Hello,

We survey crops for about 300 farms and want our own fixed-wing mapping drone, with a stand to launch it from. We need 120 sets a year.

It carries our camera looking straight down: body 74 × 70 × 30 mm, lens 56 mm across and 23 mm long, 1/4-20 tripod socket. Allow 0.4 kg with its mount. We want 45 minutes in the air per battery. Our chargers and spares are for 14.8 V packs, and the motor may draw 600 W.

One person drives out, sets up with nothing but a mallet, and flies. Span may be 1.8 m at most, and no packed item longer than 1.1 m. The aircraft must weigh under 4.5 kg, and the whole set under 9 kg.

We launch from field edges with our existing bungee, which pulls 200 N and stores 420 J. Stubble there stands up to 400 mm high and must not touch the aircraft on its stand. The operator stands at least 1 m to the side and lets go with a pull of no more than 50 N.

There is nowhere to roll out or slide: it has to come down steeply and touch down at 5 m/s or less, also when the main battery has failed. In gusts and tight turns it must take 4 g. Expect sun, dust and some drizzle.

The builder is a small-series workshop for light equipment. It lays up no fibre laminate.

Regards,
Field survey manager

---

**What the bungee and the landing ask for**

Two events set this aircraft: leaving the stand fast enough, and hitting the ground softly enough. At the 4.5 kg limit, 420 J gives √(2 × 420 / 4.5) = 13.7 m/s before losses. Stall must lie below that. With 0.51 m² of wing and a lift coefficient of 1.0, it is √(2 × 44 / (1.225 × 0.51)) = 11.9 m/s. That is a thin margin, so every gram saved buys launch safety. I set myself a budget of 3.0 kg for the aircraft and 4.0 kg for the stand.

A belly landing at stall speed would bring in about 320 J and need a run. Under a canopy at 5 m/s it is 56 J. So it lands by parachute and needs no wheels.

**A wing without a tail**

A conventional layout with a tail boom is easier to balance, but the boom is long to pack and is the first thing to break when the aircraft drops flat. I choose a swept flying wing: a 250 mm wide pod and two plug-in panels with turned-down fins. The 30° sweep puts the elevons about 290 mm behind the balance point, which gives them their pitch arm. The price is a narrow balance range, so the battery lies against a fixed rear stop.

A nose propeller would meet the tow line and land first. The propeller therefore goes to the tail. At 280 mm it turns between rails whose inner faces are 416 mm apart, with 68 mm to spare on each side.

The motor is a bought 850 rpm/V outrunner. It gives 9.55 / 850 = 0.011 N m per ampere, so 40 A gives about 0.44 N m, and 40 A × 14.8 V is 592 W. It drives the propeller directly; a reducer would only add weight. Its bell turns in two ball bearings on a milled mount, screwed to a double plywood firewall. Cooling air enters by two slots under the nose and leaves round the hub, through 876 mm² between the 40 mm hole and the 22 mm hub.

The 10 Ah pack holds 148 Wh. If lift over drag is 10 and the drive returns half its power, cruise at 18 m/s with the 3.84 kg it comes to takes about 136 W, plus 10 W for electronics. With 85% of the pack used, that is 52 minutes.

**Skins without a laminate**

Carbon skins would be lightest, but nobody here lays them up. Solid foam wings are light too, yet dent in stubble and need hard points for every fitting. I form ASA sheet in hollow moulds, so the outside takes the mould's shape, and trim it on the router. ASA stands sunlight. The wing skins are 0.5 mm and would ripple alone, so 2 mm of rigid foam backs them from 22% of the chord rearward. Ribs, spar and bulkheads are laser-cut 3 mm plywood that slots together and jigs itself. Fins, hatches and frames are printed in PA12, because 120 of each doesn't repay a mould.

Bending goes through a 16 × 14 mm carbon tube. At 4.5 kg and 4 g, each panel lifts about 68 N at 290 mm from its root: 20 N m, over a section modulus of 166 mm³, is about 120 MPa, modest for carbon tube. Where the tube ends, 6 × 1 mm carbon caps on the spar take over. There 7.7 N m over a depth of 32 mm puts 240 N, or 40 MPa, in each cap. An 8 mm tube sets the incidence, and one captive hand screw holds each panel on.

Each elevon has a 0.5 N m servo. A 14 mm arm on a 21 mm horn makes 0.75 N m at the hinge. At 30 m/s the air asks about 551 Pa × 0.027 m² × 0.055 m × 0.3 = 0.25 N m. The hinge is a bonded aramid strip, which also seals the gap.

**Coming down**

For 5 m/s at 4.5 kg I need 2.9 m² of drag area. A plain round canopy with a coefficient of 0.8 would be 2.1 m across, with more than twice the cloth to stow. An annular one with 2.2 needs 1.3 m; I take 1.4 m. A servo turns an arm off the hatch, a spring lifts its front edge, and the air throws it open. At 100° its heels lever it off the pin, and it draws out the pilot chute. Full drag at 18 m/s would be 670 N, or about 170 N in each of four bridle legs, which pull on the rear tube sleeve and the front bulkhead. But the canopy opens behind the aircraft, so two legs may take it all, about 335 N each; sleeve and bulkhead need a pull test at that before release.

The aircraft hangs about 8° nose down, so two foam skids land first, about 20 mm deeper than the tow hook. Foam that yields at 0.3 MPa over two soles, taken at 93 × 20 mm each as they crush, pushes with 1.1 kN, and over 20 mm takes 22 J.

A 4.8 V reserve pack feeds autopilot and latch through diodes when the main supply dies. The battery leads keep to the right wall; the autopilot's forward leads and the pressure hoses keep left, with the compass on 40 mm posts.

**A stand that folds, and a release that lets go**

The flat underside of the wing lies on two 950 mm rails, 436 mm apart and sloping up 11°. A welded frame would be stiff but wouldn't fold, and welding softens 6063-T6. So I bolt sawn 20 × 1.5 mm square tube with laser-cut plates. Each M5 bolt through a tube clamps a bonded sleeve, because it would crush the bare tube. With four wing-nut bolts out and five wing nuts eased, the middles of the base rise and the sides come together.

A plain hook under 200 N would need a hard pull. Here the cord sits 15 mm from a lever's pivot, and a pin holds the lever about 58 mm out, so the pin sees 52 N. With friction at 0.2 and the spring's 6 N, the pin needs about 33 N, and the lanyard's bend of 31° at the stake's eye makes that 33 × e^(0.2 × 0.54) = 37 N in the hand. A safety pin locks it until then.

**Building and servicing it**

The plywood frame is slotted together with its electronics while everything is open, then bonded into the belly and closed by the top. The motor goes in through the open tail, and the controller and camera through the parachute opening, so all three can come out again. Nuts pressed into the tray stay there when a damper is changed. Panels, battery and bay hatch go on last, by hand.

**Check against the brief**

- Camera: its body, lens and socket fit the frame. Carrying 0.4 kg through a landing on four rubber dampers, and the view through the window, are to be tested.
- Endurance, 45 minutes: to be tested; I estimate 52.
- Supply: 14.8 V met, with 592 W at that voltage. A freshly charged pack gives 16.8 V, where 40 A would be 672 W. The autopilot reads current and voltage, and is set to hold the draw to 592 W, which is 35 A there; to be tested.
- Span: met, 1.61 m over the fins against 1.8 m.
- Packed length: met; the folded stand is the longest, 1.0 m corner to corner, of 1.1 m allowed.
- Mass: met by estimate, to be weighed. ASA brings the aircraft to 3.84 kg, 0.84 kg over my own budget, and the set with its spare propellers to about 7.9 kg; the limits are 4.5 and 9 kg.
- Launch: to be tested. At 3.84 kg it is 14.8 m/s before losses, against a stall near 11 m/s.
- Stubble: met; the lowest point, a fin's rear corner, stands 450 mm up, over stubble of 400 mm.
- Operator: distance met. With the hand 1.13 m to the side of the stand's middle, the passing wing tip would leave only 0.33 m. The lanyard therefore reaches out to 1.9 m, and the tip passes 1.9 - 1.61 / 2 = 1.1 m away. The 50 N pull is to be tested.
- Setting up with only a mallet: met; it drives the pegs and the stake, and wing nuts, hand screws and straps need no tool. Whether one person can also stretch and hook up the bungee alone is to be tried.
- Touchdown: 4.3 m/s from √(2 × 37.7 / (1.225 × 3.39)), to be tested, also on the reserve pack.
- 4 g: to be tested; tube and caps have room, but the bonded joints need a proof load.
- Sun, dust and drizzle: to be tested. The hatches have 0.6 mm gaps and no seals, the parachute's has an open vent, and the slots under the nose take in wet and dust with the cooling air. So the bare circuit boards get a protective coating before they are built in, which leaves plugs and pressure ports clear; it isn't in the model yet. Before release the parachute's hatch must be shown to spring open, wet and dusty too.
- No laminating: met; all carbon is bought as tube and strip.
- 120 a year: not shown; the hours for forming, printing and bonding a set have to be added up against the workshop's.

The landing is the weak spot. The skids take 22 of 35 J; the rest goes into settling on the fins, whose nylon screws are meant to break first. The skids' 1.1 kN is also a jolt of about 30 g for the equipment. That stays open: the makers' shock limits must be compared with it, and softer, deeper skids fitted if one falls short. And a blade that stops within about 30° of upright reaches below the fins and will touch the ground, so two spare propellers and a bar for their nut go with every set. Spares don't cure it: the fins must grow by more than 22 mm, or you must agree to blades as a wearing part, which I have yet to ask.

design.py (build123d, millimetres) builds the pieces and their assembly, and ends with product, the parts list, where each made piece names the folder of its shop programs. Part 1 of 4:

FILE: design.py
"""Fixed-wing crop survey drone on its bungee launch stand."""

from functools import cache
from math import atan, atan2, cos, degrees, exp, hypot, radians, sin, sqrt, tan

from build123d import *


# Airframe, in its own axes: x to the right, y forward from the tail, z up from the leading edge.
ROOT_X, TIP_X = 125, 755
ROOT_LE, LE_SWEEP = 445, 30
ROOT_HINGE, HINGE_SWEEP = 114, 19
HINGE_HALF = 5.5  # half the wing's depth along the hinge line
ROOT_CROWN, TIP_CROWN = 82, 42  # amplitudes of the upper curve, which rises 27 and 15
INCIDENCE, FLAT_FROM = 2, 0.3  # behind 30% of the chord the underside is one plane, which lies on the rails
WING_SKIN, POD_SKIN, SEAM = 0.5, 0.95, 0.15  # skins, and the joints between them
BOND, PASTE = 0.19, 0.2  # glue line under a skin, and how much thicker it is under a summit
NOSE_Y, TAIL_Y, TAIL_ROUND = 565, 5, 36
POD_CROWN = {1: (118, 14), -1: (152, 12)}  # top and belly: amplitude, and slope at the tail
TAIL_HALF, CORNER_HALF, TAIL_SWELL = 25, 9, 33  # half depth of the blunt tail, middle and corners; width of the swell over the motor
FIN_BEND, FIN_TURN, FIN_DROP = 22, 78, 118
FIN_ROWS = [(81, -158, 1.0), (78, -160, 0.95), (75, -162, 0.88), (72, -163, 0.79), (69, -164, 0.7)]  # round the bend: leading edge, trailing edge, share of the tip's depth
FIN_FOOT = (14, -144, 0.34)
FIN_WALL, FIN_EDGE = 0.9, 0.7
ELEVON_FROM, ELEVON_TO, ELEVON_CHORD = 258, 752, 55
EDGE_TOP, EDGE_UNDER = 2.0, 0.4  # the trailing edge is turned up
ELEVON_GAP, ELEVON_BEVEL, ELEVON_THROW = 0.8, 25, 20
KINK_X = 175  # from here inward the trailing edge curves forward to the pod

# Inside the wing
PLY = 3
RIB_X = (ROOT_X, 216, 350, 480, 615, TIP_X - PLY)
RIB_WINDOWS = {0: [(397, 422)], 1: [(135, 168)], 2: [(95, 145), (153, 222)], 3: [(56, 100), (108, 175)], 4: [(10, 45), (53, 106)], 5: [(-45, 20)]}
SPAR_AT, SPAR_LAP = 0.18, 4  # share of the chord; height at which spar and ribs halve into each other
SPAR_CAP, SPAR_TENON = (700, 1, 6), (10, 2)  # a carbon strip over and under the spar runs unbroken past its halvings; height and middle of its tenons
LINER, LINER_FROM, LINER_END = 2, 0.22, 1.5  # rigid foam stiffens the skins from this share of the chord to the hinge spar, and ends so far from the end ribs
NOSE_LAP, NOSE_END = 10, 9  # a strip laps both skins inside the leading edge: its depth, and its distance from the end ribs
HINGE_SPAR = (6, 9.65, 10.1)  # width, and depth at its rear and front faces
MAIN_JOINER, REAR_JOINER = (16, 700), (8, 460)  # diameter, length
MAIN_AT, REAR_AT, PLUG_AT, LOCK_AT = (245, 4), (180, 2), (213, 3.5), (368, 6)  # y, z
PLUG_BODY, SERVO_PLUG, LOCK_DOUBLER_D = (14, 6), (8, 24, 3), 20
TEE_NUTS = {3: (4.2, 5, 11), 4: (5.5, 6, 15)}  # thread: barrel, its length, flange
FIN_SCREWS, FIN_SEAT, FIN_WELL = ((-55, 1), (30, 1.5)), 4, 6.2  # two nylon screws hold a fin, and break before it does
STRIP_WIDTH, STRIP_THICK = 18, 0.25
LINK_STATION, SERVO_AHEAD, SERVO_RISE = 400, 84, 7  # along the hinge, square to it, and over the underside
ARM_R, HORN_R = 14, 21
HORN_THICK, HORN_FOOT, HORN_PLUG, HORN_PLUG_AT = 3, (20, 36), (20, 6), 20  # its plug goes through the elevon to the upper skin
COVER_SIZE, COVER_AT, COVER_THICK, COVER_SCREWS = (56, 54), (22, 91), 1.5, (46, 44)
SERVO_CASE, SERVO_SHIFT = (10, 30, 30), 7  # thin wing servo; its middle lies beside the shaft
SERVO_LUGS, SPLINE_D = ((-12, -8), (26, -8), (7, -34)), 5.9  # 25-tooth spline
ARM_TOP, ARM_THICK, BALL_WIDTH, SOCKET_LENGTH, SOCKET_THREAD = 5.5, 2.5, 4, 15, 9

# Inside the pod
FIREWALL_Y, FIREWALL_THICK, REAR_BULKHEAD_Y, FRONT_BULKHEAD_Y = 58, 2 * PLY, 128, 335
SHELF_Z, TRAY_Z, TRAY_THICK, FLOOR_Z = -22, -31, 2, -29
TAB, SHELF_TAB_X, TRAY_TAB_X, FLOOR_TAB_X, SIDE_TAB = 16, 25, 36, 56, 7
KEEL_X, KEEL_TAB_Z, HOOK_THICK, HOOK_BOLTS = 1, -47, 2, ((372, -47), (402, -47))
HOOK_SLOT = (362, 412)
SKID_AT, SKID_Y, SKID_SOLE, SKID_THICK, SKID_DROP, SKID_LEAN = (46, -60), (278, 480), (362, 455), 20, 44, 15  # a foam skid on each side of the hook reaches 20 below it, and lands first
LOCK_KNOB, LOCK_SHANK, LOCK_THREAD = (18, 12), (8, 66), (4, 10)  # diameter, length: the knob lies under the open bay
LOCK_CLIP, LOCK_FREE = (12, 6, 0.7), 8  # circlip DIN 6799: outside, groove, thickness; it lets the screw back out so far
GUIDE_X, GUIDE_WIDTH = 66, 20
BATTERY_SIZE, BATTERY_Y, STRAP_Y, STRAP_WIDTH = (65, 168, 42), 438, (385, 480), 20
BATTERY_STOP, BATTERY_PLAY = (50, 12), 1  # the pack lies against the rear stop, which sets the balance at y = 250
CAMERA_SIZE, CAMERA_Y, LENS = (74, 70, 30), 295, (56, 23)
CAMERA_DAMPERS, DAMPER, DAMPER_THREAD, FRAME_SHEET = (94, 40), (8, 8), 3, 1.5
PORT_D, GLASS = 62, (58, 2)
INLET_AT, INLET_SIZE = (24, 537), (30, 16)  # under the nose, where they face the air
PITOT_Z, PITOT_D, BUSH_D, BUSH_LENGTH, BUSH_NOSE, BUSH_TAPER = -6, 4, 7, 18, 5.2, 8
SEAM_BAND = 2  # thickness of the band inside the nose's seam
BOARD_AT, BOARD_RISE, BOARD_THICK, BOARD_CORNER = (33, 194), 8, 1.6, 3
BOARD_EDGES, BOARD_HOLES = (-27, -42, 35, 56), ((23, 38), (7, -38), (-23, 38), (-23, -38))  # a driver reaches each screw through the parachute's hatch
PILOT_AT, PILOT_HOLES = (-30, 222), 30.5  # the 30.5 square of flight controllers
TUB_POSTS, TUB_Z, TUB_WALL, TUB_RAMP = ((0, 196), (0, 231)), 13.2, 0.9, (189, 35)  # the pack slides out up a ramp: its foot and its angle
BRIDLE_X, BRIDLE_SLOT, BRIDLE_COLLAR, BRIDLE_EYE = 43, (9, 5), 15, (40, 48)  # two legs go round the rear sleeve, and two to the front bulkhead
GPS_AT, GPS_HOLES, GPS_RISE = (-66, 425), 36, 40
SWITCH_AT, RADIO_AT, RECEIVER_AT, AIRSPEED_AT, XT60_AT, ESC_Y = (78, 401), (-32, 165), (-50, 443), (-49, 481), (52, 470), 100
FUSE_AT, FUSE_SIZE, RESERVE_AT, RESERVE_SIZE = (53, 411), (20, 50, 20), (70, 432), (11, 42, 30)
DATA_SOCKETS, DATA_SIZE = ((-45, 391), (-45, 409)), (9, 14, 22)
SWITCH_PORT, ANTENNA_Y, ANTENNA_Z = 18, (296, 392), 5  # a finger reaches the arming switch through the belly
BOARD_PLUGS = {"battery +": (21, 15), "battery -": (10, 15), "motor +": (21, -26), "motor -": (10, -15), "throttle": (-2, -37), "right servo": (9, 37), "left servo": (-5, 37), "latch": (9, 30), "camera": (-5, 30),
               "power": (-23, -6), "signals": (-23, 24), "arming": (30, 31), "reserve": (22, 31)}  # on the board
WIRE_PADS, WIRE_HOLE = ("battery +", "battery -", "motor +", "motor -"), 3.75
MOTOR_D, MOTOR_LENGTH, SHAFT_D, SHAFT_OUT = 42, 42, 5, 19
MOTOR_HOLES = ((9.5, 0), (-9.5, 0), (0, 12.5), (0, -12.5))  # the 19 x 25 cross of outrunners
MOUNT_THICK, MOUNT_SPIGOT, MOUNT_BOLTS, CAP_POST_X, CAP_POST = 4, (33, 2), (52, 18), 33, 30
MOUNT_CORNER, MOUNT_BORE, MOTOR_VENTS, VENT_D = 5, 10, (17, 16), 7  # air goes through mount and motor foot to the windings

# Hatches, tail and propeller
CHUTE_PLAN = [(48, 150), (66, 230), (66, 322)]
BAY_PLAN = [(78, 350), (72, 440), (38, 544)]
HATCH_CORNER, HATCH_THICK, HATCH_GAP, LIP_IN, LIP_OUT, LIP_DEPTH = 12, 1.1, 0.6, 3, 6, 4
TONGUE_X, BAY_TONGUE, BAY_SCREW_Y, BAY_SCREW_LEAN = 50, (12, 4, 1.6), 533, 10  # two tongues and a thumb screw hold the bay's hatch
BAY_BOSS, BAY_KNOB, RETAINER, INSERT = (12, 7), (16, 3.5), (8, 0.8), (5, 6)  # diameter, length
VENT_Y, LATCH_Y, LATCH_HOLE = 194, 334, 10
KNUCKLE_Y, KNUCKLE_RISE, KNUCKLE_R, KNUCKLE_PIN, HATCH_OPEN = 146, 4.9, 3.4, (3, 32), 100
KNUCKLE_SCREWS = ((-11.5, 136), (11.5, 136))
SPRING_WIRE, SPRING_R, SPRING_COILS, SPRING_PITCH, SPRING_LEG = 1, 2.4, 12, 1.05, 11
DRAW_EYE_Y = 310  # the air takes the hatch off its pin, and a line from this eye draws the pilot chute out
CAP_THICK, CAP_RIM, CAP_HOLE = 1.6, 3.5, 40  # all the cooling air leaves round the hub, past the motor
PROP_D, PROP_PITCH, PROP_ANGLE, PROP_BOSS, STUD_D = 280, 178, 29, (20, 10), 8  # 11 x 7 inches
BLADE_ROWS = [(7, 10, 7), (18, 12, 5), (32, 17, 3.6), (55, 24, 3), (80, 24, 2.5), (105, 19, 2), (125, 13, 1.4), (PROP_D / 2, 5, 0.9)]  # radius, chord, thickness
HUB_D, HUB_LENGTH, FLANGE_D, FLANGE_THICK, SET_SCREW_AT = 22, 20, 28, 7, 14
STUD_LENGTH, STUD_THREAD, STUD_PITCH = 21, 12, 1.25
SPINNER_D, SPINNER_LENGTH, SPINNER_THREAD, SPINNER_DRILLED, TOMMY_D, TOMMY_AT = 18, 24, 11, 14, 3, 19

# Stand
TUBE, TUBE_WALL, SHEET, WASHER, BOLT_HOLE = 20, 1.5, 2, 1, 5.5
SLEEVE_D, SLEEVE_HOLE = 8, 8.1  # each bolt clamps a bonded sleeve, and not the tube round it
RAIL_X, RAIL_LENGTH, RAIL_ANGLE = 218, 950, 11
RAIL_MID_Y, RAIL_MID_Z = 203, 627
TAIL_ON_RAIL = -207  # where the aircraft's tail lies along the rails
LEG_ON_RAIL, CORD_ON_RAIL, CHEEK_ON_RAIL = 180, 75, 20
FOOT_Y = {-1: 0, 1: 510}  # rear and front
FOOT_THICK, PLUG_DEPTH, LEG_OVER = 6, 7, 9
STRUT_ON_LEG, STRUT_OVER = {-1: 250, 1: 280}, (10, 16)
POST_Y, POST_FOOT, POST_TOP = 205, 339, 613
POST_CHEEK_Z, POST_CORD_Z, POST_KNEE_Z = (600, 572), 438, (348, 366)
KNEE_Z, KNEE_SPREAD, PLATE_EDGE = 322, 18, 8.5
# It folds crosswise: the lock bolts come out, the wing nuts of stays and cross bar are eased, and the middles of the base rise
BASE_Z, BASE_HINGE, CORNER_PITCH = 26, 15, 26
BASE_LOCK, CORNER_RISE, STAY_OFF = 40, 18, 3  # the stays stand off, so that their knees pass the rising tubes
STAY_PITCH, STAY_ANGLE, STAY_WIDTH, STAY_LAP = 75, 45, 16, 18
BAR_WIDTH, BRACKET_REACH, BRACKET_BACK = 20, 22, 14
STOP_D, STOP_HEIGHT, STOP_BORE, STOP_SEAT = 16, 12, 10, 6

# Launch release and lanyard stake
RELEASE_Y, RELEASE_SHEET, TONGUE_WIDTH, NUT_WINDOW = 770, 4, 104, 11
SPINE, SPINE_BOLTS = (12, 222), (50, 202)  # a tube stiffens the base's neck, which keeps the stand from tipping; from the tongue's bend
BARREL_FROM, BARREL_SIZE, BARREL_SCREWS, PIN_RISE = -35, (77, 22, 28), (20, 65), 19
PIN_D, PIN_OUT, PIN_PULL, COLLAR, PIN_TAIL = 6, 9, 22, (9.8, 4), (4, 49)
BARREL_BORE, BARREL_FLOOR, BARREL_CHAMFER, PLUG_THREAD, PLUG_PITCH, PLUG_HEAD = 11, 18, 3, (12, 14), 1, (16, 3)
PIVOT_X, LEVER_WIDTH, LEVER_THICK, LEVER_NOTCH, LEVER_SWING = 105, 10, 6, 15, 120
BUFFER_SIZE, BUFFER_ON_LEVER, BUFFER_THREAD, BUFFER_GIVE = (25, 25), 45, (5, 7), 15  # catches the thrown lever near its end, and gives so many degrees
POST_D, SPIGOT_D, POST_BORE = 14, 8, 4.3
PEGS, PEG_D = ((-50, 792, 157), (125, 850, 110)), 8  # x, y and height of the head
STAKE_AT, STAKE_D = (-928, 645, 150), 10

UP_FROM = (Align.CENTER, Align.CENTER, Align.MIN)
DOWN_FROM = (Align.CENTER, Align.CENTER, Align.MAX)
HANDS = (1, -1)  # right, left


def tand(angle):
    return tan(radians(angle))


def sind(angle):
    return sin(radians(angle))


def cosd(angle):
    return cos(radians(angle))


def corners(centre, pitch):
    """Four points of a rectangle about a centre."""
    return [(centre[0] + i * pitch[0] / 2, centre[1] + j * pitch[1] / 2) for i in HANDS for j in HANDS]


def both_sides(half):
    """An outline from its right half."""
    return [*half, *[(-x, y) for x, y in reversed(half)]]


def rounded(points, radius, grow=0):
    with BuildSketch() as outline:
        Polygon(*points, align=None)
        fillet(outline.vertices(), radius)
        if grow:
            offset(amount=grow)
    return outline.sketch


def left_hand(right):
    with BuildPart() as left:
        add(right)
        mirror(about=Plane.YZ, mode=Mode.REPLACE)
    return left.part


def folded(blank, thickness, radius, angle, k):
    """A blank bent up about the x axis: its part in +y stays flat."""
    half = radians(angle) * (radius + k * thickness) / 2
    axis = Axis((0, half, radius + thickness), (-1, 0, 0))
    with BuildPart() as flange:
        extrude(blank, thickness, dir=(0, 0, 1))
        split(bisect_by=Plane.XZ.offset(half), keep=Keep.TOP)
    with BuildPart() as piece:
        extrude(blank, thickness, dir=(0, 0, 1))
        split(bisect_by=Plane.XZ.offset(-half), keep=Keep.BOTTOM)
        revolve(piece.faces().sort_by(Axis.Y)[0], axis, angle)
        add(flange.part.translate((0, 2 * half, 0)).rotate(axis, angle))
    return piece.part


# ---------------------------------------------------------------- outer surfaces
REFLEX = (HINGE_HALF - EDGE_TOP) / ELEVON_CHORD  # slope of the elevon's top


def leading_y(x):
    return ROOT_LE - (x - ROOT_X) * tand(LE_SWEEP)


def hinge_y(x):
    return ROOT_HINGE - (x - ROOT_X) * tand(HINGE_SWEEP)


def tail_y(x):
    return TAIL_Y + hypot(x, TAIL_ROUND) - TAIL_ROUND


def tail_half(x):
    return CORNER_HALF + (TAIL_HALF - CORNER_HALF) * exp(-((x / TAIL_SWELL) ** 2))


def crown(s, chord, amplitude, end, slope):
    """Height of a round-nosed section at the share s of its chord; it ends at that height and slope."""
    return sqrt(s) * (1 - s) * (amplitude * (1 - s) + (slope * chord + end) * s) + end * s


def sole(s, chord):
    """Depth of the wing's underside: a round nose, then a plane."""
    return (HINGE_HALF + (1 - s) * chord * tand(INCIDENCE)) * sqrt(1 - max(1 - s / FLAT_FROM, 0) ** 3)


def wing(x, t, side):
    """A point of the right wing's top (side 1) or underside (-1); t runs from the leading edge, 0, to the hinge line, 1."""
    s, chord = t * t, leading_y(x) - hinge_y(x)
    amplitude = ROOT_CROWN + (TIP_CROWN - ROOT_CROWN) * (x - ROOT_X) / (TIP_X - ROOT_X)
    return Vector(x, leading_y(x) - s * chord, crown(s, chord, amplitude, HINGE_HALF, REFLEX) if side > 0 else -sole(s, chord))


def pod(x, t, side):
    """The same for the pod: a dome that blends into the wing's root section, from the nose to the blunt tail."""
    s, q = t * t, (x / ROOT_X) ** 2
    dome = (1 - q) ** 2 * (1 + 1.5 * q + 1.5 * q * q)
    sweep = ROOT_X * tand(LE_SWEEP) / 2
    nose = ROOT_LE + sweep * (1 - q) + (NOSE_Y - ROOT_LE - sweep) * dome
    chord, root_chord = nose - tail_y(x), ROOT_LE - tail_y(ROOT_X)
    amplitude, slope = POD_CROWN[side]
    root = crown(s, root_chord, ROOT_CROWN, HINGE_HALF, REFLEX) if side > 0 else sole(s, root_chord)
    middle = crown(s, chord, amplitude, TAIL_HALF, tand(slope))
    blunt = (tail_half(x) - HINGE_HALF - (TAIL_HALF - HINGE_HALF) * dome) * s**4
    return Vector(x, nose - s * chord, side * (root + (middle - root) * dome + blunt))


def inside(surface, x, t, side, depth):
    """The point of the section at x that lies depth under the surface."""
    point = surface(x, t, side)
    along = (surface(x, t + 1e-5, side) - point).normalized()
    normal = along.cross(surface(x + 0.01, t, side) - point).normalized() * side
    flat = Vector(0, normal.Y, normal.Z if t else 0)
    return point - flat * (depth / flat.length**2)


def height(surface, x, y, side, depth=0):
    """z of the surface, or of a layer depth under it, over a point of the plan."""
    low, high = 0.0, 1.0
    for _ in range(22):
        t = (low + high) / 2
        low, high = (t, high) if inside(surface, x, t, side, depth).Y > y else (low, t)
    return inside(surface, x, t, side, depth).Z


def spline(points):
    return Edge.make_spline([Vector(p) for p in points], parameters=list(range(len(points))))


def section_curve(surface, x, side, depth=0):
    """From the seam along the leading edge to the rear."""
    nose, *rest, rear = [inside(surface, x, k / 20, side, depth) for k in range(21)]
    return spline([nose + Vector(0, 0, side * SEAM / 2), *rest, (x, surface(x, 1, side).Y, rear.Z) if surface is pod else rear])


def between(first, second):
    return Wire([first, Edge.make_line(first @ 1, second @ 1), second, Edge.make_line(second @ 0, first @ 0)])


def layer_section(surface, x, side, outer, inner):
    return between(*(section_curve(surface, x, side, depth) for depth in (outer, inner)))


def nose_section(surface, x, reach, outer, inner):
    """A layer that runs round the nose and across the seam, from t = reach below to the same above."""
    return between(*(spline([inside(surface, x, reach * abs(k) / 10, 1 if k >= 0 else -1, depth) for k in range(-10, 11)]) for depth in (outer, inner)))


def room_section(x, depth):
    curve = section_curve(pod, x, 1, depth)
    corner = Vector(x, (curve @ 1).Y, SEAM / 2)
    return Wire([curve, Edge.make_line(curve @ 1, corner), Edge.make_line(corner, curve @ 0)])


POD_STATIONS = [(ROOT_X - SEAM) * k / 10 for k in (-10, -9.8, -9.5, *range(-9, 10), 9.5, 9.8, 10)]
POD_INNER, WING_INNER = POD_SKIN + BOND, WING_SKIN + BOND
WING_BED = WING_SKIN + BOND / 2  # depth of what is bonded flat inside a wing skin
WING_LINED = WING_BED + LINER + BOND


@cache
def pod_layer(side, outer, inner):
    """The layer of the pod's top or belly between two depths."""
    return Solid.make_loft([layer_section(pod, x, side, outer, inner) for x in POD_STATIONS])


@cache
def pod_room(depth):
    """All of the pod's upper half that lies deeper than this."""
    return Solid.make_loft([room_section(x, depth) for x in POD_STATIONS])


def wing_layer(side, outer=0, inner=WING_SKIN):
    return Solid.make_loft([layer_section(wing, x, side, outer, inner) for x in (ROOT_X + SEAM / 2, TIP_X - SEAM / 2)], ruled=True)


def fin_section(turn, reach, row, wall=0):
    """Section of the tip, turned down round the bend and then reach along the fin; with wall, of the room inside it."""
    front, back, depth = row
    stretch = (front - back) / (leading_y(TIP_X) - hinge_y(TIP_X) + ELEVON_CHORD)
    up, out = Vector(sind(turn), 0, cosd(turn)), Vector(cosd(turn), 0, -sind(turn))
    centre = Vector(TIP_X, 0, -FIN_BEND) + up * FIN_BEND + out * reach
    start, edge_mid, halves = 0.18 if wall else 0, depth * (EDGE_TOP + EDGE_UNDER) / 2, []
    for side in HANDS:
        points = [wing(TIP_X, start + (1 - start) * k / 14, side) for k in range(15)]
        curve = spline([centre + Vector(0, front - (leading_y(TIP_X) - p.Y) * stretch) + up * (p.Z * depth - side * wall) for p in points])
        edge = centre + Vector(0, back) + up * (edge_mid + side * (FIN_EDGE - wall))
        halves.append((curve, (curve @ 1 + edge) / 2 if wall else edge))
    (top, a), (under, b) = halves
    nose = [Edge.make_line(under @ 0, top @ 0)] if wall else []
    return Wire([top, Edge.make_line(top @ 1, a), Edge.make_line(a, b), Edge.make_line(b, under @ 1), under, *nose])


def fin_lofts(wall=0):
    """The bend and the blade below it."""
    reach = (FIN_DROP - FIN_BEND * (1 - cosd(FIN_TURN))) / sind(FIN_TURN)
    bend = [fin_section(FIN_TURN * k / (len(FIN_ROWS) - 1), 0, row, wall) for k, row in enumerate(FIN_ROWS)]
    return [Solid.make_loft(bend), Solid.make_loft([bend[-1], fin_section(FIN_TURN, reach - 1.5 * wall, FIN_FOOT, wall)], ruled=True)]


def eased(steps, heights):
    """Points along a skin's inside, with more room for paste under its summit."""
    summit = max(map(abs, heights))
    return [(at, z * (1 - PASTE / summit * (z / summit) ** 12)) for at, z in zip(steps, heights)]


def rib_outline(surface, x, depth, rear):
    """What fits inside the skins from x to one ply further out, as a flat face (y, z), from the nose back to y = rear."""
    front = inside(surface, x + PLY, 0, 1, depth).Y
    steps = [front - (front - rear) * (k / 20) ** 2 for k in range(1, 21)]
    top, under = (spline([(front, 0), *eased(steps, [side * min(abs(height(surface, at, y, side, depth)) for at in (x, x + PLY)) for y in steps])]) for side in HANDS)
    return Face(Wire([top, Edge.make_line(top @ 1, under @ 1), under]))


def frame_outline(y, thickness, half):
    """The pod's inside across y as a flat face (x, z), out to x = half."""
    steps = [half * k / 12 for k in range(-12, 13)]
    top, under = (spline(eased(steps, [side * min(abs(height(pod, x, at, side, POD_INNER)) for at in (y, y + thickness)) for x in steps])) for side in HANDS)
    return Face(Wire([top, Edge.make_line(top @ 1, under @ 1), under, Edge.make_line(under @ 0, top @ 0)]))


# ---------------------------------------------------------------- wing panels
def make_right_upper_skin():
    with BuildPart() as skin:
        add(wing_layer(1))
    return skin.part


def make_left_upper_skin():
    return left_hand(make_right_upper_skin())


def hinge_frame(hand):
    """On the hinge line at the root: x along the line, y forward of it."""
    return Pos(hand * ROOT_X, ROOT_HINGE, 0) * Rot(0, 0, -hand * HINGE_SWEEP)


def sole_frame(hand):
    """On the wing's underside, where the linkage crosses the hinge line."""
    return hinge_frame(hand) * Pos(hand * LINK_STATION, 0, -HINGE_HALF) * Rot(-degrees(atan(tand(INCIDENCE) / cosd(HINGE_SWEEP))), 0, 0)


def servo_opening(hand):
    """Corners of the hole for the servo's cover."""
    a, b, d, c = corners((hand * COVER_AT[0], COVER_AT[1]), [size + 2 * SEAM for size in COVER_SIZE])
    return [tuple((sole_frame(hand) * Pos(*point)).position)[:2] for point in (a, b, c, d)]


@cache
def make_right_lower_skin():
    with BuildPart() as skin:
        add(wing_layer(-1))
        extrude(rounded(servo_opening(1), 4), 20, both=True, mode=Mode.SUBTRACT)
    return skin.part


def make_left_lower_skin():
    return left_hand(make_right_lower_skin())


def chord_y(x, share):
    return leading_y(x) - share * (leading_y(x) - hinge_y(x))


def liner_plan():
    inner, outer = RIB_X[0] + PLY + LINER_END, RIB_X[-1] - LINER_END
    return [*[(x, hinge_y(x) + HINGE_SPAR[0] + 1) for x in (inner, outer)], *[(x, chord_y(x, LINER_FROM)) for x in (outer, inner)]]


@cache
def make_right_upper_liner():
    with BuildPart() as liner:
        with BuildSketch():
            Polygon(*liner_plan(), align=None)
        extrude(amount=40)
        add(wing_layer(1, WING_BED, WING_BED + LINER), mode=Mode.INTERSECT)
    return liner.part


def make_left_upper_liner():
    return left_hand(make_right_upper_liner())


def make_lower_liner():
    """In the axes of the flat underside; the left one is the right turned over."""
    plan = [(sole_frame(1).inverse() * Pos(x, y, height(wing, x, y, -1))).position for x, y in liner_plan()]
    with BuildPart() as liner:
        with BuildSketch():
            Polygon(*[(corner.X, corner.Y) for corner in plan], align=None)
            with Locations(COVER_AT):
                RectangleRounded(COVER_SIZE[0] + 14, COVER_SIZE[1] + 14, 9, mode=Mode.SUBTRACT)
        extrude(amount=LINER)
    return liner.part


def nose_frame(hand):
    """On the leading edge at the root: x along the edge, y forward of it."""
    return Pos(hand * ROOT_X, ROOT_LE, 0) * Rot(0, 0, -hand * LE_SWEEP)


NOSE_STRIP = (NOSE_END, round((TIP_X - ROOT_X) / cosd(LE_SWEEP)) - NOSE_END)  # from and to, along the edge


@cache
def make_right_nose_strip():
    sections = [nose_section(wing, x, 0.3, WING_BED, WING_BED + WING_SKIN).moved(nose_frame(1).inverse()) for x in (ROOT_X, TIP_X)]
    with BuildPart() as strip:
        add(Solid.make_loft(sections, ruled=True))
        with Locations((NOSE_STRIP[0] + PLY, -NOSE_LAP, 0)):
            Box(NOSE_STRIP[1] - NOSE_STRIP[0], NOSE_LAP, 50, align=(Align.MIN, Align.MIN, Align.CENTER), mode=Mode.INTERSECT)
    return strip.part


def make_left_nose_strip():
    return left_hand(make_right_nose_strip())


def spar_y(x):
    return chord_y(x, SPAR_AT)


@cache
def spar_edge(x, side):
    """z of the spar's edge, which carries a cap."""
    under_skin = min(abs(height(wing, x, spar_y(x) + way * SPAR_CAP[2] / 2 / cosd(SPAR_SWEEP), side, WING_INNER)) for way in HANDS)
    return side * (under_skin - SPAR_CAP[1])


def cap_seat(x, side):
    """The same on the straight line from end to end of the spar."""
    root, tip = spar_edge(SPAR_FROM, side), spar_edge(SPAR_TO, side)
    return root + (tip - root) * (x - SPAR_FROM) / (SPAR_TO - SPAR_FROM)


SPAR_FROM, SPAR_TO = ROOT_X + 1, TIP_X - 1
SPAR_SWEEP = degrees(atan2(spar_y(SPAR_FROM) - spar_y(SPAR_TO), SPAR_TO - SPAR_FROM))
LAP_SLOT, CAP_NOTCH = (width / cosd(SPAR_SWEEP) + PLY * tand(SPAR_SWEEP) + 0.3 for width in (PLY, SPAR_CAP[2]))
JOINERS = ((MAIN_AT, MAIN_JOINER), (REAR_AT, REAR_JOINER))


def make_rib(number):
    x = RIB_X[number]
    rear, at_spar = hinge_y(x) + HINGE_SPAR[0] / cosd(HINGE_SWEEP) + 0.1, spar_y(x + PLY / 2)
    outline, lined = (rib_outline(wing, x, depth, rear) for depth in (WING_INNER, WING_LINED))
    with BuildPart() as rib:
        with BuildSketch():
            add(outline)
            if x in (RIB_X[0], RIB_X[-1]):
                with Locations((at_spar, SPAR_TENON[1])):
                    Rectangle(LAP_SLOT, SPAR_TENON[0] + 0.2, mode=Mode.SUBTRACT)
            else:
                with Locations((chord_y(x, LINER_FROM) + 0.3, 0)):  # room for the liners
                    Rectangle(ROOT_LE, 80, align=(Align.MAX, Align.CENTER), mode=Mode.SUBTRACT)
                add(lined)
                with Locations((leading_y(x + PLY) - NOSE_LAP / cosd(LE_SWEEP) - 0.5, 0)):  # and for the nose strip
                    Rectangle(30, 80, align=(Align.MIN, Align.CENTER), mode=Mode.SUBTRACT)
                with Locations(*[(at_spar, cap_seat(x + PLY, side) + side * 5) for side in HANDS]):  # and for the caps
                    Rectangle(CAP_NOTCH, 10.1, mode=Mode.SUBTRACT)
                with Locations((at_spar, SPAR_LAP)):
                    Rectangle(LAP_SLOT, 30, align=(Align.CENTER, Align.MAX), mode=Mode.SUBTRACT)
            for back, front in RIB_WINDOWS[number]:
                window = [(y, height(wing, x, y, side, WING_LINED) - side * 3.5) for y, side in ((back, -1), (front, -1), (front, 1), (back, 1))]
                add(rounded(window, 2), mode=Mode.SUBTRACT)
            for at, (d, length) in JOINERS:
                if x <= length / 2:
                    with Locations(at):
                        Circle((d + 2.1) / 2, mode=Mode.SUBTRACT)
            if number == 0:
                with Locations(PLUG_AT):
                    Rectangle(PLUG_BODY[0] + 0.2, PLUG_BODY[1] + 0.2, mode=Mode.SUBTRACT)
                with Locations(LOCK_AT):
                    Circle((TEE_NUTS[4][0] + 0.1) / 2, mode=Mode.SUBTRACT)
            elif number == 1:
                with Locations(PLUG_AT):  # servo lead
                    Circle(6, mode=Mode.SUBTRACT)
            elif x == RIB_X[-1]:
                with Locations(*FIN_SCREWS):
                    Circle((TEE_NUTS[3][0] + 0.1) / 2, mode=Mode.SUBTRACT)
        extrude(amount=PLY)
    return rib.part


def make_root_rib():
    return make_rib(0)


def make_rail_rib():
    return make_rib(1)


def make_joiner_rib():
    return make_rib(2)


def make_servo_rib():
    return make_rib(3)


def make_outer_rib():
    return make_rib(4)


def make_tip_rib():
    return make_rib(5)


def make_lock_doubler():
    with BuildPart() as doubler:
        Cylinder(LOCK_DOUBLER_D / 2, PLY, align=UP_FROM)
        Hole((TEE_NUTS[4][0] + 0.1) / 2)
    return doubler.part


def along_spar(x):
    return (x - SPAR_FROM) / cosd(SPAR_SWEEP)


def make_spar():
    inner, outer = SPAR_FROM + PLY, SPAR_TO - PLY  # the tenons' shoulders
    with BuildPart() as spar:
        with BuildSketch():
            Polygon(*[(along_spar(x), cap_seat(x, side)) for x, side in ((inner, -1), (outer, -1), (outer, 1), (inner, 1))], align=None)
            with Locations((0, SPAR_TENON[1])):
                Rectangle(along_spar(SPAR_TO), SPAR_TENON[0], align=(Align.MIN, Align.CENTER))
            with Locations(*[(along_spar(x + PLY / 2), SPAR_LAP) for x in RIB_X[1:-1]]):
                Rectangle(LAP_SLOT, 30, align=(Align.CENTER, Align.MIN), mode=Mode.SUBTRACT)
            for near, far in zip(RIB_X, RIB_X[1:]):
                for k in (1, 2, 3):
                    x = near + (far - near) * k / 4
                    top, bottom = cap_seat(x, 1), cap_seat(x, -1)
                    with Locations((along_spar(x), (top + bottom) / 2)):
                        Circle((top - bottom) // 4, mode=Mode.SUBTRACT)
        extrude(amount=PLY)
    return spar.part


def along_hinge(x):
    return (x - ROOT_X) / cosd(HINGE_SWEEP)


def swept_strip(start, end, front, back, hand=1):
    """Plan of a strip along the hinge line, between two stations of the span, with its ends in line of flight."""
    return [(hand * (along_hinge(x) - y * tand(HINGE_SWEEP)), y) for x, y in ((start, back), (end, back), (end, front), (start, front))]


HINGE_SPAR_SECTION = [(0, -HINGE_SPAR[1] / 2), (HINGE_SPAR[0], -HINGE_SPAR[2] / 2), (HINGE_SPAR[0], HINGE_SPAR[2] / 2), (0, HINGE_SPAR[1] / 2)]


def make_hinge_spar():
    with BuildPart() as spar:
        with BuildSketch(Plane.YZ):
            Polygon(*HINGE_SPAR_SECTION, align=None)
        extrude(amount=along_hinge(TIP_X), both=True)
        with BuildSketch():
            Polygon(*swept_strip(ROOT_X, TIP_X, HINGE_SPAR[0] + 1, -1), align=None)
        extrude(amount=10, both=True, mode=Mode.INTERSECT)
    return spar.part


ELEVON_WIDTH = ELEVON_CHORD * cosd(HINGE_SWEEP)
TOP_SLOPE = degrees(atan2(HINGE_HALF - EDGE_TOP, ELEVON_WIDTH))
UNDER_SLOPE = degrees(atan2(HINGE_HALF + EDGE_UNDER, ELEVON_WIDTH))
BEVEL_BACK = ELEVON_GAP + 2 * (HINGE_HALF - 1) * tand(ELEVON_BEVEL)  # where the underside begins
HINGE_Z = HINGE_HALF + STRIP_THICK / 2


def wedge(front_top, front_under, back, depth):
    """Section (y, z) of the wedge behind the hinge line, depth inside its outer faces."""
    top = [(-y, HINGE_HALF - y * tand(TOP_SLOPE) - depth / cosd(TOP_SLOPE)) for y in (front_top, back)]
    under = [(-y, y * tand(UNDER_SLOPE) - HINGE_HALF + depth / cosd(UNDER_SLOPE)) for y in (back, front_under)]
    return top + under


ELEVON_SECTION = wedge(ELEVON_GAP, BEVEL_BACK, ELEVON_WIDTH, WING_SKIN)
ELEVON_TOP = Pos(0, 0, HINGE_HALF) * Rot(TOP_SLOPE, 0, 0)
HORN_STATION = LINK_STATION + (BALL_WIDTH + HORN_THICK) / 2
HORN_SLOT = [size + 2 * BOND for size in HORN_PLUG]


def make_right_elevon_core():
    with BuildPart() as core:
        with BuildSketch(Plane.YZ):
            Polygon(*ELEVON_SECTION, align=None)
        extrude(amount=along_hinge(TIP_X) + ELEVON_WIDTH)
        with BuildSketch():
            Polygon(*swept_strip(ELEVON_FROM, ELEVON_TO, 1, -ELEVON_CHORD), align=None)
        extrude(amount=10, both=True, mode=Mode.INTERSECT)
        with BuildSketch(Plane(ELEVON_TOP)):
            with Locations((HORN_STATION, -HORN_PLUG_AT)):
                SlotOverall(*HORN_SLOT, rotation=90)
        extrude(amount=-2 * HINGE_HALF, mode=Mode.SUBTRACT)
    return core.part


def make_left_elevon_core():
    return left_hand(make_right_elevon_core())


def elevon_skin(front, slope):
    with BuildPart() as skin:
        with BuildSketch():
            Polygon(*swept_strip(ELEVON_FROM, ELEVON_TO, -front / cosd(slope), -ELEVON_WIDTH / cosd(slope)), align=None)
        extrude(amount=WING_SKIN)
    return skin.part


def make_elevon_upper_skin():
    return elevon_skin(ELEVON_GAP, TOP_SLOPE)


def make_elevon_lower_skin():
    with BuildPart() as skin:
        add(elevon_skin(BEVEL_BACK, UNDER_SLOPE))
        with BuildSketch():
            with Locations((HORN_STATION, -HORN_PLUG_AT)):
                SlotOverall(HORN_PLUG[0] + 2, HORN_SLOT[1], rotation=90)
        extrude(amount=WING_SKIN, mode=Mode.SUBTRACT)
    return skin.part


def make_hinge_strip():
    with BuildPart() as strip:
        Box(along_hinge(ELEVON_TO) - along_hinge(ELEVON_FROM) - 4, STRIP_WIDTH, STRIP_THICK, align=UP_FROM)
    return strip.part


@cache
def make_right_root_tail():
    """The fixed trailing edge between pod and elevon, in the axes of the hinge line."""
    end = ELEVON_FROM - 3
    kink, root = along_hinge(KINK_X) + ELEVON_WIDTH * tand(HINGE_SWEEP), (ROOT_HINGE - tail_y(ROOT_X) + CAP_THICK) * cosd(HINGE_SWEEP)
    _, outer_back, outer_front, inner_front = swept_strip(ROOT_X, end, 0, -ELEVON_WIDTH)
    with BuildPart() as tail:
        with BuildSketch(Plane.YZ):
            Polygon(*wedge(0, 0, ELEVON_WIDTH, 0), align=None)
        extrude(amount=along_hinge(end) + ELEVON_WIDTH)
        with BuildSketch() as plan:
            Polygon((root * tand(HINGE_SWEEP), -root), (kink, -ELEVON_WIDTH), outer_back, outer_front, inner_front, align=None)
            fillet(plan.vertices().group_by(Axis.Y)[0].sort_by(Axis.X)[0], 40)
        extrude(amount=10, both=True, mode=Mode.INTERSECT)
        with BuildSketch(*[Plane.YZ.offset(x) for x in (66, 90, 114)]):  # pockets
            Polygon(*wedge(0, 0, 0.72 * ELEVON_WIDTH, FIN_WALL), align=None)
        extrude(amount=21, mode=Mode.SUBTRACT)
        with BuildSketch(Plane.YZ.offset(32)):
            Polygon(*wedge(0, 0, 0.5 * ELEVON_WIDTH, FIN_WALL), align=None)
        extrude(amount=31, mode=Mode.SUBTRACT)
    return tail.part


def make_left_root_tail():
    return left_hand(make_right_root_tail())


@cache
def make_right_fin():
    root = Plane.YZ.offset(TIP_X)
    with BuildPart() as room:
        add(fin_lofts(FIN_WALL))
        split(bisect_by=root.offset(1.2))
        with BuildSketch(root):
            with Locations(*FIN_SCREWS):
                Circle(FIN_WELL / 2 + 1)
        extrude(amount=2 * FIN_BEND, mode=Mode.SUBTRACT)
    with BuildPart() as fin:
        add(fin_lofts())
        add(room.part, mode=Mode.SUBTRACT)
        for d, start, depth in ((FIN_WELL, FIN_SEAT, 2 * FIN_BEND), (3.4, 0, FIN_SEAT), (TEE_NUTS[3][0] + 0.3, 0, TEE_NUTS[3][1] - PLY + 0.3)):  # wells for its screws; the nuts' barrels locate it
            with BuildSketch(root.offset(start)):
                with Locations(*FIN_SCREWS):
                    Circle(d / 2)
            extrude(amount=depth, mode=Mode.SUBTRACT)
        with BuildSketch(root):  # lets the powder out
            with Locations((-13, 1)):
                SlotOverall(60, 9)
        extrude(amount=2, mode=Mode.SUBTRACT)
    return fin.part


def make_left_fin():
    return left_hand(make_right_fin())


SERVO_SIDE = BALL_WIDTH / 2 + ARM_TOP  # from the linkage's plane to the servo's top
LUG_PLACES = [(SERVO_SIDE - z, SERVO_AHEAD + y) for y, z in SERVO_LUGS]


def make_servo_frame():
    with BuildPart() as frame:
        with BuildSketch(Plane.XY.offset(WING_INNER)):
            RectangleRounded(COVER_SIZE[0] + 12, COVER_SIZE[1] + 12, 8)
            RectangleRounded(COVER_SIZE[0] + 1, COVER_SIZE[1] + 1, 4, mode=Mode.SUBTRACT)
        extrude(amount=1.6)
        with BuildSketch(Plane.XY.offset(COVER_THICK)):
            with Locations(*corners((0, 0), [pitch + 4 for pitch in COVER_SCREWS])):
                RectangleRounded(11, 11, 3)
        extrude(amount=1.6)
        with Locations(*[(x, y, COVER_THICK) for x, y in corners((0, 0), COVER_SCREWS)]):
            Cylinder(2.8, 6, align=UP_FROM)
            Hole(0.85)
    return frame.part


def make_right_servo_cover():
    with BuildPart() as cover:
        with BuildSketch():
            with Locations(COVER_AT):
                RectangleRounded(*COVER_SIZE, 4)
            with Locations((BALL_WIDTH / 2 + 1.25, SERVO_AHEAD)):
                SlotOverall(22, 4.4, rotation=90, mode=Mode.SUBTRACT)
        extrude(amount=COVER_THICK)
        with Locations(*LUG_PLACES):
            Cylinder(2.8, SERVO_RISE - 1, align=UP_FROM)
        with Locations(*[(x, y, SERVO_RISE - 1) for x, y in LUG_PLACES]):
            Hole(0.85, depth=5.1)
        with Locations(*corners(COVER_AT, COVER_SCREWS)):
            Hole(1.25)
    return cover.part


def make_left_servo_cover():
    return left_hand(make_right_servo_cover())


HORN_PIN = (-ELEVON_GAP / 2, HINGE_Z - HORN_R)


def make_horn():
    def under(y):
        return -y, y * tand(UNDER_SLOPE) - HINGE_HALF

    front, back = under(BEVEL_BACK + 3), under(HORN_FOOT[1])
    with BuildPart() as horn:
        with BuildSketch(Plane(ELEVON_TOP).offset(-WING_BED)):
            with Locations((0, -HORN_PLUG_AT)):
                SlotOverall(*HORN_PLUG, rotation=90)
        extrude(amount=-2 * HINGE_HALF)
        chamfer(horn.faces().sort_by(Axis.Z)[-1].edges(), 0.4)
        split(bisect_by=Plane(Pos(0, 0, -HINGE_HALF - 0.5) * Rot(-UNDER_SLOPE, 0, 0)))
        with BuildSketch(Plane.YZ):
            Polygon(front, back, (back[0], back[1] - 1.2), (front[0], front[1] - 1.2), align=None)
        extrude(amount=HORN_FOOT[0] / 2, both=True)
        with BuildSketch(Plane.YZ):
            Polygon(front, back, (back[0], back[1] - 1.2), (HORN_PIN[0] - 1.5, HORN_PIN[1] - 3), (HORN_PIN[0] + 2, HORN_PIN[1] + 2.5), align=None)
            with Locations(HORN_PIN):
                Circle(3.6)
                Circle(1.1, mode=Mode.SUBTRACT)
        extrude(amount=HORN_THICK / 2, both=True)
    return horn.part


# ---------------------------------------------------------------- pod shell and hatches
def hatch_plan(half, grow=0):
    return rounded(both_sides(half), HATCH_CORNER, grow)


def top_z(x, y):
    return height(pod, x, y, 1)


def make_pod_top():
    with BuildPart() as top:
        add(pod_layer(1, 0, POD_SKIN))
        with BuildSketch():
            add([hatch_plan(CHUTE_PLAN), hatch_plan(BAY_PLAN)])
            with Locations((0, LATCH_Y)):
                Circle(LATCH_HOLE / 2)
            with Locations(*KNUCKLE_SCREWS):
                Circle(1.25)
        extrude(amount=80, mode=Mode.SUBTRACT)
    return top.part


def belly_openings():
    with BuildSketch() as openings:  # camera port, finger hole, hook slot and air inlets
        with Locations((0, CAMERA_Y)):
            Circle(PORT_D / 2)
        with Locations(SWITCH_AT):
            Circle(SWITCH_PORT / 2)
        with Locations((0, sum(HOOK_SLOT) / 2)):
            SlotCenterToCenter(HOOK_SLOT[1] - HOOK_SLOT[0], 4, rotation=90)
        with Locations(*[(hand * INLET_AT[0], INLET_AT[1]) for hand in HANDS]):
            SlotOverall(*INLET_SIZE)
    return openings.sketch


def make_pod_belly():
    with BuildPart() as belly:
        add(pod_layer(-1, 0, POD_SKIN))
        extrude(belly_openings(), -80, mode=Mode.SUBTRACT)
        with BuildSketch(Plane.XZ.offset(-NOSE_Y)):
            with Locations((0, PITOT_Z)):
                Circle((BUSH_D + 0.1) / 2)
        extrude(amount=10, mode=Mode.SUBTRACT)
    return belly.part


def lip(half):
    """The ledge that is bonded under the rim of an opening."""
    with BuildPart() as ledge:
        extrude(hatch_plan(half, LIP_OUT), 80)
        extrude(hatch_plan(half, -LIP_IN), 80, mode=Mode.SUBTRACT)
        add(pod_layer(1, POD_INNER, LIP_DEPTH), mode=Mode.INTERSECT)
        split(bisect_by=Plane.XY.offset(ledge.part.bounding_box().max.Z - 2 * PASTE), keep=Keep.BOTTOM)
    return ledge.part


def hatch_panel(half):
    with BuildPart() as panel:
        extrude(hatch_plan(half, -HATCH_GAP), 80)
        add(pod_layer(1, 0, HATCH_THICK), mode=Mode.INTERSECT)
    return panel.part


KNUCKLE_Z = top_z(0, KNUCKLE_Y) + KNUCKLE_RISE
BLOCK_TOP = KNUCKLE_Z - KNUCKLE_R
SPRING_HALF = SPRING_COILS * SPRING_PITCH / 2
DRAW_EYE = (0, DRAW_EYE_Y, top_z(0, DRAW_EYE_Y) - 3.2)
LEG_HOLE = SPRING_WIRE + 0.6


def make_chute_frame():
    with BuildPart() as pad:  # takes the hinge block's screws
        with Locations((0, KNUCKLE_SCREWS[0][1] - 3.5, BLOCK_TOP - 12)):
            Box(30, 13, 12, align=(Align.CENTER, Align.MIN, Align.MIN))
        add(pod_room(POD_INNER + 0.05), mode=Mode.INTERSECT)
    with BuildPart() as frame:
        add(lip(CHUTE_PLAN))
        add(pad.part)
        with Locations(*[(x, y, BLOCK_TOP) for x, y in KNUCKLE_SCREWS]):
            Hole(0.85, depth=13)
    return frame.part


def make_chute_hatch():
    with BuildPart() as lugs:
        with BuildSketch(Plane.YZ.offset(SPRING_HALF + 1.5)):
            with Locations((KNUCKLE_Y, KNUCKLE_Z)):
                Circle(KNUCKLE_R - 0.2)
                Polygon((0, -2.5), (5, -8), (16, -8), (16, -2), (0, KNUCKLE_R - 0.2), align=None)
                with Locations(Rot(0, 0, -HATCH_OPEN)):  # this heel meets the block, and levers the open hatch off its pin
                    Polygon((-1.5, 0), (-5.5, 0), (-5.5, -KNUCKLE_R), (-1.5, -KNUCKLE_R), align=None)
        extrude(amount=3.5)
        mirror(about=Plane.YZ)
        with Locations((SPRING_HALF, KNUCKLE_Y + 7, KNUCKLE_Z + SPRING_R + 2)):  # seat of the spring's leg
            Box(5.5, 5, 12, align=(Align.CENTER, Align.MIN, Align.MAX))
        add(pod_room(0.5), mode=Mode.SUBTRACT)
        with Locations((0, CHUTE_PLAN[0][1] + HATCH_GAP + 0.3, BLOCK_TOP)):
            Box(40, 20, 20, align=(Align.CENTER, Align.MAX, Align.MAX), mode=Mode.SUBTRACT)
    with BuildPart() as eye:
        with Locations(Pos(*DRAW_EYE) * Rot(0, 90, 0)):
            Cylinder(2.6, 5)
            Box(6, 5.2, 5, align=(Align.MAX, Align.CENTER, Align.CENTER))
            Cylinder(1, 5, mode=Mode.SUBTRACT)
        add(pod_room(0.5), mode=Mode.INTERSECT)
    with BuildPart() as hatch:
        add([hatch_panel(CHUTE_PLAN), lugs.part, eye.part])
        with BuildSketch(Plane.YZ):  # the lugs are forks, open to the rear
            SlotCenterPoint((KNUCKLE_Y - KNUCKLE_R, KNUCKLE_Z), (KNUCKLE_Y, KNUCKLE_Z), KNUCKLE_PIN[0] + 0.25)
        extrude(amount=20, both=True, mode=Mode.SUBTRACT)
        with Locations(Pos(SPRING_HALF, KNUCKLE_Y + 10, KNUCKLE_Z + SPRING_R - 0.3) * Rot(90, 0, 0)):
            Cylinder(LEG_HOLE / 2, 8, mode=Mode.SUBTRACT)
        with BuildSketch():
            with Locations((0, VENT_Y)):
                SlotOverall(20, 4)
        extrude(amount=80, mode=Mode.SUBTRACT)
    return hatch.part


def make_hinge_block():
    half = KNUCKLE_PIN[1] / 2
    with BuildPart() as block:
        with BuildSketch(Plane.XY.offset(BLOCK_TOP)):
            with Locations((0, KNUCKLE_Y - 6.5)):
                RectangleRounded(2 * half, 14, 1.5)
        extrude(amount=-8)
        with BuildSketch(Plane.YZ.offset(half), Plane.YZ.offset(4.4 - half)):
            with Locations((KNUCKLE_Y, KNUCKLE_Z)):
                Circle(KNUCKLE_R - 0.2)
                Polygon((0, KNUCKLE_R - 0.2), (-6, -KNUCKLE_R), (0, -KNUCKLE_R), align=None)
        extrude(amount=-4.4)
        with Locations((-SPRING_HALF, KNUCKLE_Y - 7, KNUCKLE_Z + SPRING_R + 2)):  # seat of the spring's leg
            Box(4, 5, 9, align=(Align.CENTER, Align.MAX, Align.MAX))
        add(pod_room(-0.05), mode=Mode.SUBTRACT)
        with Locations(Pos(0, KNUCKLE_Y, KNUCKLE_Z) * Rot(0, 90, 0)):
            Cylinder((KNUCKLE_PIN[0] + 0.1) / 2, 40, mode=Mode.SUBTRACT)
        with Locations(Pos(-SPRING_HALF, KNUCKLE_Y - 10, KNUCKLE_Z + SPRING_R - 0.3) * Rot(90, 0, 0)):
            Cylinder(LEG_HOLE / 2, 8, mode=Mode.SUBTRACT)
        with Locations(*[(x, y, BLOCK_TOP) for x, y in KNUCKLE_SCREWS]):
            Hole(1.25, depth=8)
    return block.part


def make_hatch_spring():
    """Torsion spring about x; its coils are drawn as a ring."""
    with BuildPart() as spring:
        with Locations(Rot(0, 90, 0)):
            Cylinder(SPRING_R + SPRING_WIRE / 2, 2 * SPRING_HALF + SPRING_WIRE + 0.02)
            Cylinder(SPRING_R - SPRING_WIRE / 2, 20, mode=Mode.SUBTRACT)
        for way in HANDS:
            with Locations(Pos(way * SPRING_HALF, way * 0.3, SPRING_R) * Rot(-90 * way, 0, 0)):
                Cylinder(SPRING_WIRE / 2, SPRING_LEG - 0.3, align=UP_FROM)
    return spring.part


BAY_SEAT = Pos(0, BAY_SCREW_Y, round(top_z(0, BAY_SCREW_Y)) - 5) * Rot(-BAY_SCREW_LEAN, 0, 0)  # where the hatch's boss lies on the frame


def make_bay_frame():
    with BuildPart() as pad:
        with Locations(BAY_SEAT * Pos(0, -BAY_BOSS[0] / 2)):
            Box(BAY_BOSS[0] + 4, 21, INSERT[1], align=(Align.CENTER, Align.MIN, Align.MAX))
        add(pod_room(2), mode=Mode.INTERSECT)
    with BuildPart() as frame:
        add([lip(BAY_PLAN), pad.part])
        with Locations(BAY_SEAT):
            Hole(INSERT[0] / 2, depth=INSERT[1] + 1)
    return frame.part

def make_bay_hatch():
    wide, reach, thick = BAY_TONGUE
    root = BAY_PLAN[0][1] + LIP_IN + HATCH_GAP
    with BuildPart() as tongues:
        with Locations(*[(hand * TONGUE_X, root - reach, 0) for hand in HANDS]):
            Box(wide, reach + 3, 80, align=(Align.CENTER, Align.MIN, Align.MIN))
        add(pod_layer(1, 0.6, LIP_DEPTH + 0.3 + thick), mode=Mode.INTERSECT)
    with BuildPart() as throat:
        with Locations((0, root, 0)):
            Box(2 * TONGUE_X + 2 * wide, 2 * reach, 80, align=(Align.CENTER, Align.MAX, Align.MIN))
        add(pod_room(LIP_DEPTH + 0.3), mode=Mode.SUBTRACT)
    with BuildPart() as hatch:
        add(tongues.part)
        add(throat.part, mode=Mode.SUBTRACT)
        add(hatch_panel(BAY_PLAN))
        with Locations(BAY_SEAT):
            Cylinder(BAY_BOSS[0] / 2, BAY_BOSS[1], align=UP_FROM)
            Cylinder(RETAINER[0] / 2 + 0.3, RETAINER[1] + 1, align=UP_FROM, mode=Mode.SUBTRACT)
            Hole(2.25, depth=2 * BAY_BOSS[1])
    return hatch.part


TUB_POST = 40
TUB_SEAT, TUB_FLOOR = TRAY_Z + TRAY_THICK + TUB_POST, TUB_Z + TUB_WALL
BRIDLE_WAYS = [(hand * BRIDLE_X, REAR_AT[0]) for hand in HANDS]


def tub_ramp(rise):
    return Plane(Pos(0, TUB_RAMP[0], TUB_Z) * Rot(-TUB_RAMP[1], 0, 0)).offset(rise)


def make_chute_tub():
    with BuildPart() as room:
        extrude(hatch_plan(CHUTE_PLAN, -LIP_IN - 0.5 - TUB_WALL).translate((0, 0, TUB_FLOOR)), 60)
        split(bisect_by=tub_ramp(TUB_WALL))
    with BuildPart() as tub:
        extrude(hatch_plan(CHUTE_PLAN, -LIP_IN - 0.5).translate((0, 0, TUB_Z)), 60)
        add(room.part, mode=Mode.SUBTRACT)
        for grow, mode in ((2, Mode.ADD), (0, Mode.SUBTRACT)):  # the bridle goes down through collars, which keep rain in the tub
            with BuildSketch(Plane.XY.offset(TUB_Z)):
                with Locations(*BRIDLE_WAYS):
                    SlotOverall(BRIDLE_SLOT[0] + grow, BRIDLE_SLOT[1] + grow, rotation=90)
            extrude(amount=BRIDLE_COLLAR, mode=mode)
        split(bisect_by=tub_ramp(0))
        add(pod_room(2), mode=Mode.INTERSECT)
        with Locations(*[(x, y, TUB_SEAT) for x, y in TUB_POSTS]):
            Cylinder(5, TUB_FLOOR - TUB_SEAT, align=UP_FROM)
        with Locations(*[(x, y, TUB_SEAT + 1.2) for x, y in TUB_POSTS]):
            Cylinder(3.6, 5, align=UP_FROM, mode=Mode.SUBTRACT)
            Hole(1.7, depth=3)
        with BuildSketch(Plane.XZ.offset(-CHUTE_PLAN[-1][1])):  # notches for its front legs
            with Locations(*[(hand * BRIDLE_EYE[0], BRIDLE_EYE[1] + 8) for hand in HANDS]):
                SlotOverall(20, 4, rotation=90)
        extrude(amount=LIP_IN + 3, mode=Mode.SUBTRACT)
    return tub.part


MOTOR_FACE = FIREWALL_Y - MOUNT_THICK
CAP_SEAT = MOTOR_FACE - CAP_POST
CAP_SCREW_Y = CAP_SEAT - 6


def cap_section(x, thick):
    front, half = tail_y(x) - BOND, tail_half(x)
    back = front - thick * hypot(1, x / hypot(x, TAIL_ROUND))
    return Wire.make_polygon([(x, front, half), (x, back, half - 0.4), (x, back, 0.4 - half), (x, front, -half)])


def make_tail_cap():
    with BuildPart() as rim:  # stiffens the cap round its hole
        with BuildSketch(Plane.XZ):
            Circle(CAP_HOLE / 2 + CAP_RIM)
        extrude(amount=-ROOT_X)
        add(Solid.make_loft([cap_section(x, CAP_RIM) for x in POD_STATIONS]).translate((0, -CAP_THICK / 2, 0)), mode=Mode.INTERSECT)
    with BuildPart() as cap:
        add([Solid.make_loft([cap_section(x, CAP_THICK) for x in POD_STATIONS]), rim.part])
        with BuildSketch(Plane.XZ.offset(-CAP_SEAT)):
            with Locations(*[(hand * CAP_POST_X, 0) for hand in HANDS]):
                Circle(4.5)
        extrude(amount=11)
        with BuildSketch(Plane.XZ.offset(-CAP_SEAT)):
            with Locations(*[(hand * CAP_POST_X, 0) for hand in HANDS]):
                Circle(1.7)
        extrude(amount=30, both=True, mode=Mode.SUBTRACT)
        with BuildSketch(Plane.XZ.offset(-CAP_SCREW_Y)):
            with Locations(*[(hand * CAP_POST_X, 0) for hand in HANDS]):
                Circle(3.2)
        extrude(amount=20, mode=Mode.SUBTRACT)
        with BuildSketch(Plane.XZ):
            Circle(CAP_HOLE / 2)
        extrude(amount=-ROOT_X, mode=Mode.SUBTRACT)
    return cap.part


def skid_frame(hand):
    """x forward and y up the skid's middle plane."""
    return Pos(hand * SKID_AT[0], 0, SKID_AT[1]) * Rot(0, -hand * SKID_LEAN, 0) * Plane.YZ.location


def make_skid():
    """Bonded under the belly"""
    def on_belly(y):
        up = 0
        for _ in range(4):
            up = (height(pod, SKID_AT[0] - up * sind(SKID_LEAN), y, -1) - SKID_AT[1]) / cosd(SKID_LEAN)
        return y, up

    rear, front = SKID_Y
    seat = [on_belly(rear + (front - rear) * k / 8) for k in range(9)]
    with BuildPart() as skid:
        with BuildSketch() as profile:
            with BuildLine():
                Spline(*seat)
                Polyline(seat[-1], *[(y, -SKID_DROP) for y in reversed(SKID_SOLE)], seat[0])
            make_face()
            fillet(profile.vertices().group_by(Axis.Y)[0], 25)
        extrude(amount=SKID_THICK)
    return skid.part


GLASS_Z = round(height(pod, 0, CAMERA_Y, -1)) + 1


def make_window_bezel():
    with BuildPart() as bezel:
        with Locations((0, CAMERA_Y, -80)):
            Cylinder(PORT_D / 2 + 5, 40, align=UP_FROM)
        add(pod_layer(-1, POD_INNER, LIP_DEPTH), mode=Mode.INTERSECT)
        split(bisect_by=Plane.XY.offset(bezel.part.bounding_box().min.Z + 2 * PASTE))
        with Locations((0, CAMERA_Y, GLASS_Z - 1.2)):
            Cylinder(PORT_D / 2 - 0.3, 7, align=UP_FROM)
            Cylinder(GLASS[0] / 2 - 2.5, 20, mode=Mode.SUBTRACT)
        with Locations((0, CAMERA_Y, GLASS_Z)):
            Cylinder(GLASS[0] / 2 + 0.3, 20, align=UP_FROM, mode=Mode.SUBTRACT)
    return bezel.part


BUSH_Y = NOSE_Y - 8


def make_nose_doubler():
    """Laps top and belly along their seam, and backs the bush"""
    stations = [(ROOT_X - PLY - 1) * k / 10 for k in (-10, -9.5, *range(-9, 10), 9.5, 10)]
    with BuildPart() as pad:
        with BuildSketch(Plane.XZ.offset(-NOSE_Y)):
            with Locations((0, PITOT_Z)):
                Circle(BUSH_D / 2 + 2)
        extrude(amount=25)
        add(pod_layer(-1, POD_INNER + SEAM_BAND / 2, LIP_DEPTH), mode=Mode.INTERSECT)
    with BuildPart() as doubler:
        add(Solid.make_loft([nose_section(pod, x, 0.1 * (1 + (x / ROOT_X) ** 2), POD_INNER, POD_INNER + SEAM_BAND) for x in stations]))
        add(pad.part)
        with BuildSketch(Plane.XZ.offset(-NOSE_Y)):
            with Locations((0, PITOT_Z)):
                Circle((BUSH_D + 0.2) / 2)
        extrude(amount=25, mode=Mode.SUBTRACT)
    return doubler.part


def make_nose_bush():
    with BuildPart() as bush:
        with BuildSketch(Plane.XZ):
            bore = (PITOT_D + 0.05) / 2
            Polygon((bore, 0), (BUSH_D / 2, 0), (BUSH_D / 2, BUSH_LENGTH - BUSH_TAPER), (BUSH_NOSE / 2, BUSH_LENGTH), (bore, BUSH_LENGTH), align=None)
        revolve(axis=Axis.Z)
    return bush.part


# ---------------------------------------------------------------- the pod's frame
POD_HALF = ROOT_X - PLY
SIDE_TABS = {REAR_BULKHEAD_Y: 0.5, FRONT_BULKHEAD_Y: 5}  # height of each bulkhead's tabs in the pod ribs
FIT = 0.2  # play of a tab in its slot
LATCH_TOP = top_z(0, LATCH_Y - 18) - 2.95  # top of the latch servo's case
LATCH_LUGS = [(-y, LATCH_TOP + z) for y, z in SERVO_LUGS]
LEAD_HOLE_X = 45


def make_pod_rib():
    outline = rib_outline(pod, POD_HALF, POD_INNER, tail_y(ROOT_X) + 0.5)
    with BuildPart() as rib:
        with BuildSketch():
            add(outline)
            for at, (d, _) in JOINERS:
                with Locations(at):
                    Circle((d + 2.1) / 2, mode=Mode.SUBTRACT)
            with Locations(PLUG_AT):
                Rectangle(PLUG_BODY[0] + FIT, PLUG_BODY[1] + FIT, mode=Mode.SUBTRACT)
            with Locations(LOCK_AT):
                Circle(2.25, mode=Mode.SUBTRACT)
            with Locations(*[(y + PLY / 2, z) for y, z in SIDE_TABS.items()]):
                Rectangle(PLY + FIT, SIDE_TAB + FIT, mode=Mode.SUBTRACT)
        extrude(amount=PLY)
    return rib.part
